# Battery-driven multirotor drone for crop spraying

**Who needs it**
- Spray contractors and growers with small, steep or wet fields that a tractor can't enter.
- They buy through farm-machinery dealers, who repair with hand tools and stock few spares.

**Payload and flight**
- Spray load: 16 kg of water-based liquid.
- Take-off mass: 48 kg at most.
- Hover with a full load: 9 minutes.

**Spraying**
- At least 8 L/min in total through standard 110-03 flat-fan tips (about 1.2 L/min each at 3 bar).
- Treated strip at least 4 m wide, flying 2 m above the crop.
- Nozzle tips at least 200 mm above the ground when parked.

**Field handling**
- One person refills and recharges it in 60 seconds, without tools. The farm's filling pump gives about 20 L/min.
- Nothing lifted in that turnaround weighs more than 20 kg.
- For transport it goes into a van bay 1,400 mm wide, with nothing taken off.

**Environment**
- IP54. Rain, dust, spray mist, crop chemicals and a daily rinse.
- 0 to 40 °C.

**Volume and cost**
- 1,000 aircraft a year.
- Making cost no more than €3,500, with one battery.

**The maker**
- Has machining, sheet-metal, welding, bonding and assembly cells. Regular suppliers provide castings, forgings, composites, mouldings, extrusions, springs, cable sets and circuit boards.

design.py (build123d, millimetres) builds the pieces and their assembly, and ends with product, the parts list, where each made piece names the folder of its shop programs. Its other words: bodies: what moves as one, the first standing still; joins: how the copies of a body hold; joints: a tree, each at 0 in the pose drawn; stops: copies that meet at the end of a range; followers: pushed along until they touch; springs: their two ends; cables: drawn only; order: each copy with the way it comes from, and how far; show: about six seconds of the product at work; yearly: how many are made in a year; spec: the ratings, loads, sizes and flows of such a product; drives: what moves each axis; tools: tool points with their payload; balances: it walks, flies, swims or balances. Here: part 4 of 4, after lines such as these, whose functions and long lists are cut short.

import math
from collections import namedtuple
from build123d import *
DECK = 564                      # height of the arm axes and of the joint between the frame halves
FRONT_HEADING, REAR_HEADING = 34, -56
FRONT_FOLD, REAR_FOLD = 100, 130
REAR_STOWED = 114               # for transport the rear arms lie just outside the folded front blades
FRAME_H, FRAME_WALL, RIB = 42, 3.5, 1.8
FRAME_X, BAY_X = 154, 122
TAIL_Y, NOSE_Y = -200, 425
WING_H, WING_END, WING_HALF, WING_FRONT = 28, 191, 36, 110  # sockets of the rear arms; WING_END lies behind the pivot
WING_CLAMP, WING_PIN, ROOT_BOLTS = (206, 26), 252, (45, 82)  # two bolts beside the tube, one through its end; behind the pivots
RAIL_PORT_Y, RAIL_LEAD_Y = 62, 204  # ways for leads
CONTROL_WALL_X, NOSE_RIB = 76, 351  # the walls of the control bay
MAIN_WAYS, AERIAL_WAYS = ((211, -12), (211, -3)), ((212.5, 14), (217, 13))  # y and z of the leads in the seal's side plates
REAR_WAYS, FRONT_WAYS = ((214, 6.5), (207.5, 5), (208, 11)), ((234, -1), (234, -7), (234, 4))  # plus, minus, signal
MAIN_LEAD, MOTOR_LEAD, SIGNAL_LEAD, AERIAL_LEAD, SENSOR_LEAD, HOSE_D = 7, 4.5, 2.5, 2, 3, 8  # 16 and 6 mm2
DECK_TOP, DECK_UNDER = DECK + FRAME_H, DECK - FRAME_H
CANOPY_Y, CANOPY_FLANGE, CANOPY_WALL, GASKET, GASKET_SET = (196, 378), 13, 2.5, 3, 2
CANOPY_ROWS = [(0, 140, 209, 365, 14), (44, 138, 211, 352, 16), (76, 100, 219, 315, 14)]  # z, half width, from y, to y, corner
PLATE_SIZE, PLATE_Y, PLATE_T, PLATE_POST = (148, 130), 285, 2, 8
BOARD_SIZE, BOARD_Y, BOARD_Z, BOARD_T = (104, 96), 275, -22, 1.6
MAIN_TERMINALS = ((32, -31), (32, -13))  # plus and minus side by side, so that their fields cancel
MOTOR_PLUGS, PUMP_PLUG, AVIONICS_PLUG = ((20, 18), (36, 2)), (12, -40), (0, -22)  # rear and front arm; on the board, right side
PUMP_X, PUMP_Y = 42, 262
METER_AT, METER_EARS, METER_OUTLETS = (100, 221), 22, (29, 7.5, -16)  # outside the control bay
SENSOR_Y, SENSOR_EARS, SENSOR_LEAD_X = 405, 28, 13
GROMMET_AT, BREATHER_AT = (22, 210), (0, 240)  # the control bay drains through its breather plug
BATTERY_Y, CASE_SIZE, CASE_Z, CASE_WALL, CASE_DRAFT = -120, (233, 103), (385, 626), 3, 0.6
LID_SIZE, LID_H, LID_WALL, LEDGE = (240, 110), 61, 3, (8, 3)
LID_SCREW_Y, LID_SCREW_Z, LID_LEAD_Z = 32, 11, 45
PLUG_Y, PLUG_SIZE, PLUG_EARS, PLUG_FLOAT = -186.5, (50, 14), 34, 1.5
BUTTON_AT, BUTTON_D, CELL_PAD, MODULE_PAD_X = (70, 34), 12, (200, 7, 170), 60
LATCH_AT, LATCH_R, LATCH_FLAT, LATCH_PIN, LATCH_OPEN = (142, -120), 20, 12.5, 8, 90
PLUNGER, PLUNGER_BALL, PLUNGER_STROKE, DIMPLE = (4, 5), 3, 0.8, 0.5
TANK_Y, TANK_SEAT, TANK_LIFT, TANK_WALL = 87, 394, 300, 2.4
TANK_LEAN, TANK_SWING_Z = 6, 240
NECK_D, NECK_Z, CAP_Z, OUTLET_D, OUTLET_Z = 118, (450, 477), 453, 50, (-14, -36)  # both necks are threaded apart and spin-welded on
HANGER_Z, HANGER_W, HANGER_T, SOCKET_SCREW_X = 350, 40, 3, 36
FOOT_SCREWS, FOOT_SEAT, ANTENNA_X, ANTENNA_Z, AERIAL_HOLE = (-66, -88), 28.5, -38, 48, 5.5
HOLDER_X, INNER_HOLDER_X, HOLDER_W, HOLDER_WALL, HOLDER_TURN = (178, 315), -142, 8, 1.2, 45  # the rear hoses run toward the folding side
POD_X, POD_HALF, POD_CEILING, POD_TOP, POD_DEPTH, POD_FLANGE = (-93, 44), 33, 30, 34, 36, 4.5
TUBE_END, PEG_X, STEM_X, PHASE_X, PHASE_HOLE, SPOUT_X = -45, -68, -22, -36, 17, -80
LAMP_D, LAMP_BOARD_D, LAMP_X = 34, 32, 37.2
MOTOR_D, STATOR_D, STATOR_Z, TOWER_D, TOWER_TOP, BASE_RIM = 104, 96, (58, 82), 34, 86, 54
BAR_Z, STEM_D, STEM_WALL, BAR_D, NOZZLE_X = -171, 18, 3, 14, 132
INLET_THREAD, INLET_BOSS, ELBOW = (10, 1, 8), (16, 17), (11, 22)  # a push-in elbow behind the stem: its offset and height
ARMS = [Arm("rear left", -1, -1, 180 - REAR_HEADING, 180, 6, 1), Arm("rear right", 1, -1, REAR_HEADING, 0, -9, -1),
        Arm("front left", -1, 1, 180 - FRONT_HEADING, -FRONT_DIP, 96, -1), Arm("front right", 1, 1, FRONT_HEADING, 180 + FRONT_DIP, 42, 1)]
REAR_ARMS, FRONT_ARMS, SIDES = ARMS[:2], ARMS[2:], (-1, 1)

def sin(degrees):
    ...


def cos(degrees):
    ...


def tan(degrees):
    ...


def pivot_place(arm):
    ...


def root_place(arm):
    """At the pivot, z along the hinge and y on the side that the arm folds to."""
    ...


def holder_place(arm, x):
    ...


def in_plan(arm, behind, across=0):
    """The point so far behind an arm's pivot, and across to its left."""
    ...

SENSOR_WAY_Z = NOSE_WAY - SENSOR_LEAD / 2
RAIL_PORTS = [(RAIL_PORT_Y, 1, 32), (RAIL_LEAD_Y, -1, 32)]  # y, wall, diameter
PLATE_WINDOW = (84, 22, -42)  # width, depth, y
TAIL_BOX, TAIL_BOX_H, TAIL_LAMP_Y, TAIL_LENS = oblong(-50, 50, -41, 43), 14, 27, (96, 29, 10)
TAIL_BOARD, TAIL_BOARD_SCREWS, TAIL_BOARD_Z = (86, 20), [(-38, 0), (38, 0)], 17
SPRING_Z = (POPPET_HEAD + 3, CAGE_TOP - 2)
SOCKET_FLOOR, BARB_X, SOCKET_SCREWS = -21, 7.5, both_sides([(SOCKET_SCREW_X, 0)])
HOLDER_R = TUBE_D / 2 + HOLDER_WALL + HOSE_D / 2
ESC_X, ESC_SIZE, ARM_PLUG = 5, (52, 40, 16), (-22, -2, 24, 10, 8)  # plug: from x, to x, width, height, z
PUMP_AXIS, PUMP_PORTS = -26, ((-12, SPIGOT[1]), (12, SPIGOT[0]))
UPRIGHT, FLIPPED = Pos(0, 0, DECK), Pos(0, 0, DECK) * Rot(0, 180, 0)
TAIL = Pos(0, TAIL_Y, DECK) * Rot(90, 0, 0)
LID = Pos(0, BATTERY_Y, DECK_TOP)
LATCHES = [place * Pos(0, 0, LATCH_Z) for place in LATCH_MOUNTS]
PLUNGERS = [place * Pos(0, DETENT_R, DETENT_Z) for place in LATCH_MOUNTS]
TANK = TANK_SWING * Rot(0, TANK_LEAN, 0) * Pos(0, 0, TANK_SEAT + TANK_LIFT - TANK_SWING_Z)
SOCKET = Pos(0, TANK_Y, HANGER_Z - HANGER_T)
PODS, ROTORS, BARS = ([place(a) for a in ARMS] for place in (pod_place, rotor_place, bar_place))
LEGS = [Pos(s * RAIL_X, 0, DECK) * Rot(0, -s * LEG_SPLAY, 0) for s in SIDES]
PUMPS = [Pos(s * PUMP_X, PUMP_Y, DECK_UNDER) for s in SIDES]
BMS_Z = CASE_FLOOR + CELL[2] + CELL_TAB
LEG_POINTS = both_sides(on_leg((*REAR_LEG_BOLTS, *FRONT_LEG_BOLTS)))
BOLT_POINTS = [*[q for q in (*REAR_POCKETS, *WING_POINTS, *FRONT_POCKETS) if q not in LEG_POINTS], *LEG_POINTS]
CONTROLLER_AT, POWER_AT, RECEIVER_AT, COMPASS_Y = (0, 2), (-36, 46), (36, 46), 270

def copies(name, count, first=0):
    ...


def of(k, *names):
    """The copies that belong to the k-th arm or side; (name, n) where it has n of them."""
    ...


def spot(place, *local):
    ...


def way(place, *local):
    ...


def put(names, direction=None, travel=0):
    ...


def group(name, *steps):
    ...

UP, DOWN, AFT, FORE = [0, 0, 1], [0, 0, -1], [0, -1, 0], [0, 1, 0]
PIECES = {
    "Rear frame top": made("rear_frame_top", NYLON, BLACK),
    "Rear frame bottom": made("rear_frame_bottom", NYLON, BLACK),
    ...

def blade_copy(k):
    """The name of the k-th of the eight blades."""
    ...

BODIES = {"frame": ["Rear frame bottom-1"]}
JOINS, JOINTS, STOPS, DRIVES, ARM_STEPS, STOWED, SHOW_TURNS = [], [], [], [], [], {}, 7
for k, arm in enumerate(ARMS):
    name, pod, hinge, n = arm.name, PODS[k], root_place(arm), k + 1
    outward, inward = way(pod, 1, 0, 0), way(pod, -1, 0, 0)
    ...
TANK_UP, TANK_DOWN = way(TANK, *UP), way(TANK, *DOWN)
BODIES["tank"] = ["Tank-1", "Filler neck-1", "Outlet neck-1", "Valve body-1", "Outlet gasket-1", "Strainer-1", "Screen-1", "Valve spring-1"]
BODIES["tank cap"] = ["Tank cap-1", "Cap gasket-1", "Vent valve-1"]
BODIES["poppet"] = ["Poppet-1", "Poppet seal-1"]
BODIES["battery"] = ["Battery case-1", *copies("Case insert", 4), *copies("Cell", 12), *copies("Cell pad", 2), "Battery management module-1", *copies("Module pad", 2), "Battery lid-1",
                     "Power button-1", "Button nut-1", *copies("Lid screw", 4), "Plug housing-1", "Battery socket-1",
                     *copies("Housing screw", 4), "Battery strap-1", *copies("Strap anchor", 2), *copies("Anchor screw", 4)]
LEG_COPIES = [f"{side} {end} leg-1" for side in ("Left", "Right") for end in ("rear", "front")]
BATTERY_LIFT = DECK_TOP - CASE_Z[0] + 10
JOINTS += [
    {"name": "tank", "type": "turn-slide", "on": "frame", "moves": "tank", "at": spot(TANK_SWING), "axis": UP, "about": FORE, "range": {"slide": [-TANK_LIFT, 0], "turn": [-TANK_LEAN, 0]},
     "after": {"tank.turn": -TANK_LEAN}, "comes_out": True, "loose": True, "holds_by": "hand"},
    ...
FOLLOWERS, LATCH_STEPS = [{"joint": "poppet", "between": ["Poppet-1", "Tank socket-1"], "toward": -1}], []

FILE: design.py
for k, (name, latch_copy, deck, shut) in enumerate([("left battery", "Battery latch-1", "Rear frame top-1", 0), ("right battery", "Battery latch-2", "Rear frame top-1", 0),
                                                    ("tank", "Tank latch-1", "Front frame bottom-1", -LATCH_OPEN)]):
    out, ends = way(LATCHES[k], *UP), [shut, shut + LATCH_OPEN]
    BODIES |= {f"{name} latch": [latch_copy], f"{name} detent": of(k, "Plunger ball")}
    JOINTS += [{"name": f"{name} latch", "type": "hinge", "on": "frame", "moves": f"{name} latch", "at": spot(LATCHES[k]), "axis": out, "range": ends,
                "holds_by": [f"Latch wave spring-{k + 1}", latch_copy]},
               {"name": f"{name} detent", "type": "slide", "on": "frame", "moves": f"{name} detent", "at": spot(PLUNGERS[k]), "axis": out, "range": [-PLUNGER_STROKE, 0]}]
    STOPS += [{"joint": f"{name} latch", "at": a, "between": [latch_copy, deck]} for a in ends]
    FOLLOWERS += [{"joint": f"{name} detent", "between": [f"Plunger ball-{k + 1}", latch_copy], "toward": 1}]
    JOINS += [[f"Plunger-{k + 1}", deck, "press"]]
    LATCH_STEPS += [put(of(k, "Plunger", "Plunger ball"), out, 70), *[put(c, out, 70) for c in (latch_copy, *of(k, "Latch wave spring", "Latch washer", "Latch screw"))]]
STOPS += [{"joint": "tank.slide", "at": -TANK_LIFT, "between": ["Tank-1", "Tank guide-1"]}, {"joint": "battery", "at": 0, "between": ["Battery lid-1", "Rear frame top-1"]}]
for k, side in enumerate(("left", "right")):
    BODIES[f"{side} pump"] = of(k, "Pump rotor")
    JOINTS += [{"name": f"{side} pump", "type": "hinge", "on": "frame", "moves": f"{side} pump", "at": spot(PUMPS[k], 0, 60, PUMP_AXIS), "axis": [0, 1, 0]}]
    DRIVES += [{"joint": f"{side} pump", "by": of(k, "Pump", "Pump rotor"), "rated": 0.12, "peak": 0.3, "speed": 3500 * 6, "brake": False}]
JOINS += [*[[f"Foot-{k + 1}", c, "press"] for k, c in enumerate(LEG_COPIES)], *[[f"Skid dowel-{k + 1}", LEG_COPIES[2 * k], "glue"] for k in range(2)],
          *[[c, "Battery case-1", "glue"] for c in copies("Cell", 12)], *[["Battery management module-1", c, "solder"] for c in copies("Cell", 12)],
          *[[c, "Controller plate-1", "glue"] for c in ("Flight controller-1", "Power module-1", "Receiver-1")], ["Compass-1", "Canopy-1", "glue"],
          ["Tail lens-1", "Tail cover-1", "glue"], ["Strainer-1", "Valve body-1", "weld"], ["Filler neck-1", "Tank-1", "weld"], ["Outlet neck-1", "Tank-1", "weld"],
          *[[f"{at} hose clip-{k + 1}", on, "clamp"] for k in range(2) for at, on in (("Socket", "Tank socket-1"), ("Inlet", f"Pump-{k + 1}"), ("Outlet", f"Pump-{k + 1}"), ("Meter", f"Flow meter-{k + 1}"))],
          *[[f"Rail grommet-{k + 1}", f"Rail-{k // 2 + 1}", "snap"] for k in range(4)],
          *[[f"Cell pad-{k + 1}", f"Cell-{5 * k + 1}", "glue"] for k in range(2)], *[[c, "Battery management module-1", "glue"] for c in copies("Module pad", 2)],
          *[[c, "Battery case-1", "press"] for c in copies("Case insert", 4)], *[[f"Lid screw-{k + 1}", f"Case insert-{k + 1}", "glue"] for k in range(4)],
          ["Poppet seal-1", "Poppet-1", "press"], ["Cap gasket-1", "Tank cap-1", "press"],
          ["Vent valve-1", "Tank cap-1", "snap"], *[[c, "Front frame bottom-1", "snap"] for c in (*copies("Grommet", 2), "Breather plug-1")],
          ["Screen-1", "Strainer-1", "press"], *[[c, "Battery plug-1", "press"] for c in copies("Plug bush", 2)],
          *[[f"Rear root-{k + 1}", f"Inner arm-{k + 1}", "glue"] for k in range(2)], *[[f"Hose holder-{k + 9}", f"Inner arm-{k + 1}", "tie"] for k in range(2)],
          *[[c, f"Rear root-{k + 1}", how] for k in range(2) for parts, how in ((("Root pin", 2), "press"), (("Antenna foot screw", 4), "glue")) for c in of(k, parts)],
          *[[f"Aerial grommet-{k + 1}", f"Rear root-{k // 2 + 1}", "snap"] for k in range(4)]]

LEG_BOLT_COUNT, PLAIN_BOLTS = len(LEG_POINTS), len(BOLT_POINTS) - len(LEG_POINTS)


def bolting(count, first):
    """Washer, bolt, washer and nut for so many of the frame's sleeves."""
    return [put(copies("Frame washer", count, first), UP, 20), put(copies("Frame bolt", count, first), UP, 90),
            put(copies("Frame washer", count, len(BOLT_POINTS) + first), DOWN, 20), put(copies("Frame nut", count, first), DOWN, 20)]


# The leads are laid in the open frame, drawn through each arm by their plug and plugged in before its pod is closed; the hoses go on last. Only plugs and clips have steps
ORDER = [
    put("Front frame bottom-1"), put([*copies("Grommet", 2), "Breather plug-1"], DOWN, 15), put("Distribution board-1", UP, 40), put(copies("Board screw", 4), UP, 40),
    *[put(of(k, "Pump", "Pump rotor"), DOWN, 20) for k in range(2)], put(copies("Pump screw", 8), DOWN, 70),
    put(copies("Flow meter", 2), DOWN, 50), put(copies("Meter screw", 4), DOWN, 40), put("Height radar-1", DOWN, 20), put(copies("Sensor screw", 2, 2), DOWN, 25),
    put([*copies("Inlet hose clip", 2), *copies("Outlet hose clip", 2), *copies("Meter hose clip", 2)], DOWN, 12), put("Bay seal-1", UP, 30),
    *[step for k, s in enumerate(SIDES) for step in (
        group(f"rail {k + 1}", put(f"Rail-{k + 1}"), *[put(c, [s * wall, 0, 0], 6) for c, (_, wall, _) in zip(of(k, ("Rail grommet", 2)), RAIL_PORTS)]), put(f"@rail {k + 1}", UP, 40))],
    put("Rear frame bottom-1", DOWN, 40), put(copies("Inner arm", 2), UP, 60), put(copies("Front root", 2), UP, 60),
    put([*copies("Bolt sleeve", PLAIN_BOLTS), *copies("Hanger sleeve", 2)], UP, 75), put(["Rear frame top-1", "Front frame top-1"], UP, 40),
    *bolting(PLAIN_BOLTS, 0),  # these nuts are tightened with the legs'
    *[step for k in range(2) for step in (
        group(f"front leg {k + 1}", put(LEG_COPIES[2 * k + 1]), put(f"Foot-{2 * k + 2}", AFT, 600)), put(f"@front leg {k + 1}", FORE, 70),
        group(f"rear leg {k + 1}", put(LEG_COPIES[2 * k]), put(f"Skid dowel-{k + 1}", FORE, 50), put(f"Foot-{2 * k + 1}", FORE, 120)), put(f"@rear leg {k + 1}", AFT, 90),
        put(f"Skid screw-{k + 1}", way(LEGS[k], 0, 0, 1), 15))],
    put(copies("Bolt sleeve", LEG_BOLT_COUNT, PLAIN_BOLTS), UP, 75), *bolting(LEG_BOLT_COUNT, PLAIN_BOLTS), put(copies("Hanger washer", 2), UP, 20),
    group("coupling", put("Tank socket-1"), put("Socket O-ring-1", UP, 10), put("Hanger-1", UP, 200), put("Funnel-1", UP, 20), put(copies("Socket screw", 2), DOWN, 20)),
    put("@coupling", DOWN, 30), put(copies("Hanger bolt", 2), UP, 105), put(copies("Hanger nut", 2), DOWN, 15), put(copies("Socket hose clip", 2), DOWN, 15),
    put(copies("Tank guide", 2), UP, 30), put(copies("Guide screw", 4), UP, 40),
    put("Battery plug-1", UP, 25), put(copies("Plug bush", 2), UP, 10), put(copies("Battery plug screw", 2), UP, 20),
    put("Tail cover-1", AFT, 20), put(copies("Tail screw", 8), AFT, 25), put("Tail lamp board-1", AFT, 15), put(copies("Tail board screw", 2), AFT, 15), put("Tail lens-1", AFT, 15),
    put("Controller plate-1", UP, 20), put(copies("Plate screw", 4), UP, 20), put(["Flight controller-1", "Power module-1", "Receiver-1"], UP, 20),
    put("Camera-1", UP, 20), put(copies("Sensor screw", 2), UP, 30), put("Canopy gasket-1", UP, 40),
    group("canopy", put("Canopy-1"), put("Compass-1", DOWN, 90)), put("@canopy", UP, 50), put(copies("Canopy screw", 8), UP, 90),
    *[step for k, arm in enumerate(REAR_ARMS) for step in (
        put(f"Hose holder-{k + 9}", way(PODS[k], 1, 0, 0), 100), put(f"Rear root-{k + 1}", way(PODS[k], 1, 0, 0), 60),
        *[put(c, way(root_place(arm), 0, s, 0), 12) for c, s in zip(of(k, ("Root pin", 2)), SIDES)])],
    *[step for k, (kind, d) in enumerate([("Positioning antenna", 1), ("Whip antenna", -1)] * 2) for step in (
        group(f"antenna {k + 1}", put(f"Antenna foot-{k + 1}"), put(f"{kind}-{k // 2 + 1}", [0, 0, d], 15), put(f"Antenna nut-{k + 1}", [0, 0, -d], 35)),
        put(f"Aerial grommet-{k + 1}", [0, 0, d], 12), put(f"@antenna {k + 1}", [0, 0, d], 20), put(of(k, ("Antenna foot screw", 2)), [0, 0, d], 15))],
    *ARM_STEPS,
    put(copies("Hub screw", 16), UP, 30), put(copies("Blade washer", 16)[::2], UP, 25),
    put([blade_copy(j) for j in range(8)], UP, 25), put(copies("Blade washer", 16)[1::2], UP, 15), put(copies("Clamp plate", 4), UP, 15),
    put(copies("Blade screw washer", 8), UP, 10), put(copies("Blade screw", 8), UP, 30),
    group("lid", put("Battery lid-1"), put("Power button-1", UP, 20), put("Button nut-1", DOWN, 60)),
    group("plug", put("Plug housing-1"), put("Battery socket-1", [0, 1, 0], 30)),
    group("battery", put("Battery case-1"), *[put(of(k, ("Case insert", 2)), [s, 0, 0], 8) for k, s in enumerate(SIDES)],
          *[put(c, UP, 250) for c in copies("Cell", 12)], put(copies("Cell pad", 2), UP, 250),
          put("Battery management module-1", UP, 40), put(copies("Module pad", 2), UP, 20), put("@lid", UP, 60),
          *[put(of(k, ("Lid screw", 2)), [s, 0, 0], 20) for k, s in enumerate(SIDES)], put("@plug", AFT, 20), put(copies("Housing screw", 4), AFT, 40),
          put("Battery strap-1", UP, 15), put(copies("Strap anchor", 2), UP, 25), put(copies("Anchor screw", 4), UP, 25)),
    put("@battery", UP, BATTERY_LIFT), *LATCH_STEPS,
    group("poppet", put("Poppet-1"), put("Poppet seal-1", TANK_DOWN, 30)),
    group("valve", put("Valve body-1"), put("@poppet", TANK_UP, 45), put("Valve spring-1", TANK_UP, 20), put("Strainer-1", TANK_UP, 35), put("Screen-1", TANK_UP, 35),
          put("Outlet gasket-1", TANK_UP, 35)),
    group("cap", put("Tank cap-1"), put("Cap gasket-1", TANK_DOWN, 30), put("Vent valve-1", TANK_UP, 10)),
    group("tank", put("Tank-1"), put("Filler neck-1", TANK_UP, 135), put("Outlet neck-1", TANK_DOWN, 10), put("@valve", TANK_DOWN, 35), put("@cap", TANK_UP, 30)),
    put("@tank", UP, 60)]

# Leads and hoses

def lead(d, finish, corners, side=1):
    """A cable through the corners (body, x, y, z), each rounded to 3.3 diameters or more; side -1 mirrors it."""
    bodies, spots = [c[0] for c in corners], [Vector(side * c[1], *c[2:]) for c in corners]
    runs = [(b - a).normalized() for a, b in zip(spots, spots[1:])]
    through = [(bodies[0], spots[0], runs[0])]
    for k, (before, after) in enumerate(zip(runs, runs[1:]), 1):
        back = max(3.3 * d * tan(before.get_angle(after) / 2), 3)
        through += [(bodies[k], spots[k] - before * back, before), (bodies[k], spots[k] + after * back, after)]
    through += [(bodies[-1], spots[-1], runs[-1])]
    through = [q for k, q in enumerate(through) if not k or (q[1] - through[k - 1][1]).length > 0.5]
    return {"d": d, "finish": finish, "through": [[body, [round(v, 2) for v in at], [round(v, 4) for v in run]] for body, at, run in through]}


def hanging(before, after):
    """One hose of two runs, which hangs free between them."""
    return {**before, "through": before["through"] + after["through"]}


def on(body, place, *points):
    return [(body, *spot(place, *q)) for q in points]


def fixed(*points):
    """Corners on the frame, with z from the deck."""
    return on("frame", UPRIGHT, *points)


def plugged(at, over, dx=0):
    """From the top of a plug on the distribution board, straight up."""
    return fixed(*[(at[0] + dx, BOARD_Y + at[1], z) for z in (BOARD_Z + BOARD_T + 10, over)])


def to_canopy(x, z, y=0):
    """From the flight controller down through the window of its plate."""
    return fixed((x, FC_AFT, PLATE_TOP + 8), (x, WINDOW_Y + y, PLATE_TOP + 8), (x, WINDOW_Y + y, z))


def through_seal(at, run=13):
    """Outward through a hole in the bay seal's side plate."""
    return fixed((CONTROL_WALL_X - run, *at), (CONTROL_WALL_X + 8, *at))


def into_rail(z, dx=0):
    """Through the right rail's inner port and aft along its lane; the thick leads, which lie low, need a wider turn."""
    y = (RAIL_TURN_Y if z < ARM_Z[2] else RAIL_LEAD_Y + 2) + dx
    return fixed((102, y, z), (LANE_X + dx, y, z))


def into_rear_arm(z, dx=0):
    """Out of the rail's lane and past the bolt in the inner arm's end."""
    entry = in_plan(ARMS[1], 0, ARM_LANE + dx)
    return [*fixed((LANE_X + dx, entry[1] + (LANE_X + dx - entry[0]) * tan(REAR_HEADING), z)), *on("frame", pivot_place(ARMS[1]), (25 - WING_PIN, ARM_LANE + dx, z))]


def to_tail(z, low):
    """Aft along the rail's lane, which it leaves at the height low, and between the leg and the battery's window into the tail beam."""
    return fixed((LANE_X, 0, z), (LANE_X, -70, low), (LANE_X, -108, low), (126, -136, low), (126, PLUG_Y, low))


def over_hinge(k, body, z):
    """Past the pivot spacer on the folding side of the right arm k; folded, the lead bends through the tube's notch."""
    (span, y), hinge = HINGE_WAYS[k > 1], root_place(ARMS[k])
    return [*on("frame", hinge, (-92, y, z), (-span, y, z)), *on(body, hinge, (span, y, z))]


def coiled(k, body, phase):
    """Two loose turns in the right arm k's tube, which take up the length that folding frees."""
    return on(body, root_place(ARMS[k]), *[(COIL_X + COIL_STEP * j, COIL_R * cos(phase + 90 * j), COIL_R * sin(phase + 90 * j)) for j in range(9)])


def along_arm(k, body):
    """The hose through the holders of the right arm k, under its pod and down behind the stem into the elbow."""
    elbow = BARS[k] * Pos(0, INLET_BOSS[1] + ELBOW[0], 0)
    aside = (PODS[k].inverse() * elbow).position.Y
    return [*on(body, holder_place(ARMS[k], 0), (HOLDER_X[0] - 16, 0, -HOLDER_R), (HOLDER_X[1] + 16, 0, -HOLDER_R)), *on(body, PODS[k], (POD_X[0] - 8, math.copysign(16, aside), HOSE_Z)),
            *on(body, elbow, (0, 0, HOSE_Z - BAR_Z), (0, 0, ELBOW[1]))]


COIL_X, COIL_STEP, COIL_R = 100, 28, 15
LANE_X, RAIL_TURN_Y, ARM_LANE, HINGE_WAYS = 132.5, 211, 6.5, ((53, 8.5), (39, 9.5))  # rear and front hinge: half span, offset
MAIN_Z, TAIL_Z, ARM_Z, AERIAL_Z, HINGE_Z = (-10.6, -3.5), (-19.6, -12.5), (7, 2.4, 10.6), 12.9, (1, -3.6, 4.6)  # heights in the rail and at the hinges
PLATE_TOP, HOSE_Z = FRAME_H + PLATE_POST + PLATE_T, -POD_DEPTH - 6
RED, DARK, BLUE, HOSE = "#b3261e rubber", "black rubber", "#27406e rubber", "#20242a rubber"
FC_AFT, ESC_IN, WINDOW_Y = PLATE_Y + CONTROLLER_AT[1] - 23, ESC_X - ESC_SIZE[0] / 2, PLATE_Y + PLATE_WINDOW[2]
AVIONICS_Y, CABLES = PLATE_Y + POWER_AT[1], []

# Pack to socket, and plug to distribution board: plus and minus run side by side through the right rail
for pole, x, (tx, ty), at, z, low in zip((RED, DARK), (-12, 12), MAIN_TERMINALS, MAIN_WAYS, MAIN_Z, TAIL_Z):
    CABLES += [lead(MAIN_LEAD, pole, on("battery", LID, (x, -19, BMS_Z + 14 - DECK_TOP), (x, -19, LID_LEAD_Z + 4.3), (x, PLUG_Y - BATTERY_Y, LID_LEAD_Z + 4.3), (x, PLUG_Y - BATTERY_Y, 26))),
               lead(MAIN_LEAD, pole, [*fixed((tx + 4, BOARD_Y + ty - 4, -6)), *through_seal(at, 15), *into_rail(z), *to_tail(z, low), *fixed((x, PLUG_Y, low + 8), (x, PLUG_Y, FRAME_H - 17))])]

for side in SIDES:
    rear, front = (1, 3) if side > 0 else (0, 2)
    pump_x = side * PUMP_X

    # To each arm: two power leads and a signal lead inside it, a hose under it; in its pod three phases and the lamp's lead
    for k, right, ways in ((rear, 1, REAR_WAYS), (front, 3, FRONT_WAYS)):
        body, pod, plug, in_front = f"{ARMS[k].name} arm", PODS[right], MOTOR_PLUGS[right > 1], right > 1
        for j, (d, colour, dx, phase) in enumerate(((MOTOR_LEAD, RED, 5.5, 0), (MOTOR_LEAD, DARK, -5.5, -120), (SIGNAL_LEAD, BLUE, 0, 120))):
            start = plugged(plug, (12 if in_front else 22) + 6 * j, dx) if dx else to_canopy(*((34, 32, 6) if in_front else (11, 32, -6)))
            way_in = through_seal(ways[j]) if in_front else [*through_seal(ways[j]), *into_rail(ARM_Z[j]), *into_rear_arm(ARM_Z[j])]
            z, y = HINGE_Z[j] * (-1 if in_front else 1), (0, 6, -6)[j]
            CABLES += [lead(d, colour, [*start, *way_in, *over_hinge(right, body, z), *coiled(right, body, phase * (-1 if in_front else 1)),
                                        *on(body, pod, (PEG_X, y, ARM_PLUG[4]), (ARM_PLUG[0], y, ARM_PLUG[4]))], side)]
        outlet = (METER_AT[1] + METER_OUTLETS[1] * (1 if in_front else -1), METER_OUTLETS[2] - FRAME_H)
        feed = fixed((METER_AT[0] + METER_OUTLETS[0], *outlet), (FRAME_X + 8, *outlet))
        if not in_front:
            hinge = pivot_place(ARMS[1])
            feed += [*fixed((FRAME_X + 8, 112, -30)), *on("frame", hinge, (-WING_END + 1, WING_HALF + 7, -24)),
                     *on("frame", holder_place(ARMS[1], INNER_HOLDER_X), (-15, 0, -HOLDER_R), (15, 0, -HOLDER_R)), *on("frame", hinge, (-100, 22, HOSE_Z + 4), (-85, 23, HOSE_Z - 3))]
        CABLES += [hanging(lead(HOSE_D, HOSE, feed, side), lead(HOSE_D, HOSE, along_arm(right, body), side))]
        low = POD_CEILING - ESC_SIZE[2] + 2.5
        CABLES += [lead(MOTOR_LEAD, DARK, on(body, pod, (ESC_IN, y, low), (PHASE_X, y, low), (PHASE_X, y, STATOR_Z[0] - 3.5)), side) for y in (-MOTOR_LEAD, 0, MOTOR_LEAD)]
        CABLES += [lead(2.4, DARK, on(body, pod, (18, 0, POD_CEILING - ESC_SIZE[2]), (18, 0, 0), (LAMP_X - 5.7, 0, 0)), side)]

    # Aerial leads: the positioning antenna to the flight controller, the whip to the receiver
    hinge = pivot_place(ARMS[1])
    CABLES += [lead(AERIAL_LEAD, DARK, [*to_canopy(26, 30, -6), *through_seal(AERIAL_WAYS[0]), *into_rail(AERIAL_Z, -1.1), *into_rear_arm(AERIAL_Z, -1.1),
                                        *on("frame", hinge, (-170, -4, AERIAL_Z), (-60, -4, AERIAL_Z), (ANTENNA_X, 0, 12), (ANTENNA_X, 0, ANTENNA_Z - 8))], side)]
    socket_x, over = side * (RECEIVER_AT[0] + 6) + 2, PLATE_TOP + 10 - 4 * side  # both sockets lie on the right
    CABLES += [lead(AERIAL_LEAD, DARK, [*fixed((socket_x, AVIONICS_Y - 14, PLATE_TOP + 6), (socket_x, FC_AFT - 6, over), (38, WINDOW_Y - 2, over), (38, WINDOW_Y - 2, 33)),
                                        *through_seal(AERIAL_WAYS[1]), *into_rail(AERIAL_Z, 1.1), *into_rear_arm(AERIAL_Z, 1.1),
                                        *on("frame", hinge, (-195, 0, AERIAL_Z + 3), (-165, -9, 11), (-110, -7, -12), (-60, -4, -AERIAL_Z), (ANTENNA_X, 0, -12), (ANTENNA_X, 0, 8 - ANTENNA_Z))], side)]

    # Tank to pump, pump to flow meter, and their leads
    inlet, outlet = (pump_x + x for x, _ in PUMP_PORTS)
    socket_z, port_z = HANGER_Z - HANGER_T + SOCKET_FLOOR - 19 - DECK, -FRAME_H - 66
    CABLES += [lead(12, HOSE, fixed((side * BARB_X, TANK_Y, socket_z), (side * BARB_X, TANK_Y, socket_z - 60), (inlet, PUMP_Y + 18, port_z - 130), (inlet, PUMP_Y + 18, port_z))),
               lead(HOSE_D, HOSE, fixed((outlet, PUMP_Y + 18, port_z), (outlet, PUMP_Y + 18, port_z - 27), (side * METER_AT[0], METER_AT[1], port_z - 27), (side * METER_AT[0], METER_AT[1], -FRAME_H - 38))),
               lead(4, DARK, [*plugged(PUMP_PLUG, 12, -2.5), *fixed((GROMMET_AT[0] - 1.6, GROMMET_AT[1], 12), (GROMMET_AT[0] - 1.6, GROMMET_AT[1], -FRAME_H - 36), (26, PUMP_Y, -FRAME_H - 36))], side),
               lead(SIGNAL_LEAD, BLUE, [*to_canopy(21, 26, 2), *fixed((GROMMET_AT[0] + 2, GROMMET_AT[1], 22), (GROMMET_AT[0] + 2, GROMMET_AT[1], -FRAME_H - 13),
                                                                      (36, METER_AT[1] + 7, -FRAME_H - 13), (METER_AT[0] - 17, METER_AT[1] + 7, -FRAME_H - 13))], side),
               lead(SIGNAL_LEAD, BLUE, fixed((METER_AT[0] - 17, METER_AT[1] + 9, -FRAME_H - 19), (36, METER_AT[1] + 9, -FRAME_H - 19), (36, PUMP_Y, -FRAME_H - 19)), side)]

    # Camera on top, height radar below
    CABLES += [lead(SENSOR_LEAD, BLUE, [*to_canopy(3, 30, 5), *fixed((2, 285, 28), (2, 318, 12), (SENSOR_LEAD_X, 338, SENSOR_WAY_Z), (SENSOR_LEAD_X, SENSOR_Y, SENSOR_WAY_Z),
                                                                     (SENSOR_LEAD_X, SENSOR_Y, side * FRAME_H))], side)]

CABLES += [
    lead(4, DARK, [*plugged(AVIONICS_PLUG, 14), *fixed((-6, WINDOW_Y - 5, 36), (-6, WINDOW_Y - 5, PLATE_TOP + 30), (-42, 262, PLATE_TOP + 26), (-46, 290, PLATE_TOP + 7),
                                                          (-46, AVIONICS_Y - 14, PLATE_TOP + 7))]),
    *[lead(3, DARK, fixed((x, AVIONICS_Y - 14, PLATE_TOP + 7), (x, FC_AFT + 46, PLATE_TOP + 7))) for x in (-24, 24)],
    lead(3, DARK, fixed((POWER_AT[0] + 22, AVIONICS_Y, PLATE_TOP + 7), (RECEIVER_AT[0] - 22, AVIONICS_Y, PLATE_TOP + 7))),
    lead(3, BLUE, fixed((0, COMPASS_Y + 10, PLATE_TOP + 18), (0, COMPASS_Y + 10, FRAME_H + GASKET_SET + CANOPY_ROWS[-1][0] - CANOPY_WALL - 14))),
    # Through the left rail: the tail lamp's lead, and the battery's data
    lead(2.4, DARK, [*to_canopy(30, -2, -2), *fixed((48, 216, -12)), *through_seal(MAIN_WAYS[0]), *into_rail(MAIN_Z[0]), *to_tail(MAIN_Z[0], TAIL_Z[0]), *fixed((30, PLUG_Y + 2, -26), (0, PLUG_Y + 2, -26), (0, PLUG_Y - 7, -3), (0, TAIL_Y - 5, 1)),
                     *on("frame", TAIL, (0, TAIL_LAMP_Y - 1, 3), (0, TAIL_LAMP_Y, TAIL_BOARD_Z - 5.7))], -1),
    lead(SIGNAL_LEAD, BLUE, [*to_canopy(16, 8, -3), *fixed((30, 228, 2), (50, 213, -3)), *through_seal(MAIN_WAYS[1]), *into_rail(MAIN_Z[1]), *to_tail(MAIN_Z[1], TAIL_Z[1]),
                             *fixed((21, PLUG_Y, 0), (21, PLUG_Y, FRAME_H - 17))], -1),
    lead(SIGNAL_LEAD, BLUE, on("battery", LID, (12, -34, BMS_Z + 14 - DECK_TOP), (12, -38, LID_LEAD_Z - 4.5), (12, -59, LID_LEAD_Z - 4.5), (5, -62, 26))),
    *[lead(1.5, colour, on("battery", LID * Pos(2 * s, 0, 0), (*BUTTON_AT, LID_H - 14), (*BUTTON_AT, BMS_Z + 14 - DECK_TOP))) for s, colour in zip(SIDES, (DARK, RED))]]


def spin(turns, pumps=0):
    """All rotors after so many turns, each its own way round, and the pumps with them."""
    return {**{f"{a.name} rotor": 360 * turns * a.spin for a in ARMS}, **{f"{side} pump": 360 * pumps for side in ("left", "right")}}


product = {
    "name": "Agricultural spraying quadcopter drone",
    "yearly": 1000,
    "pieces": PIECES,
    "bodies": BODIES,
    "joins": JOINS,
    "joints": JOINTS,
    "stops": STOPS,
    "drives": DRIVES,
    "followers": FOLLOWERS,
    "springs": [{"copy": "Valve spring-1", "from": ["poppet", spot(TANK, 0, 0, SPRING_Z[0])], "to": ["tank", spot(TANK, 0, 0, SPRING_Z[1])]}],
    "tools": [{"on": "Tank-1", "at": spot(TANK, 0, 0, 220), "payload_kg": 16}],
    "balances": True,
    # Rails: 44.4 V (50.4 V full), 142 A in a loaded hover and 320 A for seconds at full thrust, from the 12S 30 Ah pack through its management module
    #   (fuse, switch, thermistor), blade connector and two 16 mm2 leads, side by side in the right rail, to the M6 bushes J1 and J2 of the distribution board.
    #   12 V 3 A and 5 V 5 A from the power module, on J9 behind F3. 12 V 0.1 A for each arm lamp from its motor controller.
    # Rotors: an 80 A controller in each pod, fed from the XT90 plugs J3 to J6 by two 6 mm2 leads (36 A, 80 A at peak) that end in the arm plug;
    #   three 6 mm2 phases to the stator (50 A, 80 A at peak); speed and angle from the back-EMF; commands on a CAN lead from the flight controller. No brakes.
    # Pumps: controller inside, on J7 and J8 behind F1 and F2, 1.4 A each; commands on the lead that also serves the flow meter.
    # Battery: its module reports charge, current, cell voltages and temperature on a CAN lead, through the connector's data contacts and the left rail.
    # Flight controller inputs: battery, compass, camera, height radar, flow meters, receiver, and two positioning antennas by coaxial lead. It switches the tail lamp.
    # Stop: the remote's stop command, and the button on the pack's lid, which works its switch; the airframe carries no button.
    "cables": CABLES,
    "order": ORDER,
    "show": [{"move": {"tank.turn": -TANK_LEAN}, "seconds": 0.4}, {"move": {"tank.slide": -TANK_LIFT}, "seconds": 0.9},
             {"move": {"tank latch": -LATCH_OPEN}, "seconds": 0.2}, {"light": True, "seconds": 0.2}, {"move": spin(SHOW_TURNS, 8), "seconds": 2.8},
             {"move": {joint: v for joint, v in STOWED.items() if "blade" not in joint}, "seconds": 0.6}, {"move": STOWED, "seconds": 0.6},
             {"move": {f"{a.name} fold": FRONT_FOLD for a in FRONT_ARMS}, "seconds": 0.8}, {"move": {f"{a.name} fold": REAR_STOWED for a in REAR_ARMS}, "seconds": 0.9}],
    "spec": {
        "grams": 26300,
        "volts": 44.4, "watts": 6320, "run_hours": 0.15,  # hovering with a full tank
        "ip": 54,  # the control bay is sealed at its joint and its canopy, drains through a breather plug and holds no hose; the other electrics are potted or cased
        "flows": [{"of": "water", "bar": 0.05, "in": spot(TANK, 0, 0, OUTLET_Z[0] + 22), "out": spot(SOCKET, BARB_X, 0, SOCKET_FLOOR - 8),
                   "open": {"tank.turn": -TANK_LEAN, "tank.slide": -TANK_LIFT}, "shut": {"tank.turn": 0, "tank.slide": 0}, "bore": 4}],
        "loads": [*[{"on": f"Hub-{k + 1}", "newtons": 200, "way": UP} for k in range(4)], *[{"on": c, "newtons": 180} for c in copies("Tank guide", 2)],
                  {"on": "Battery strap-1", "newtons": 100, "way": UP}]},
}
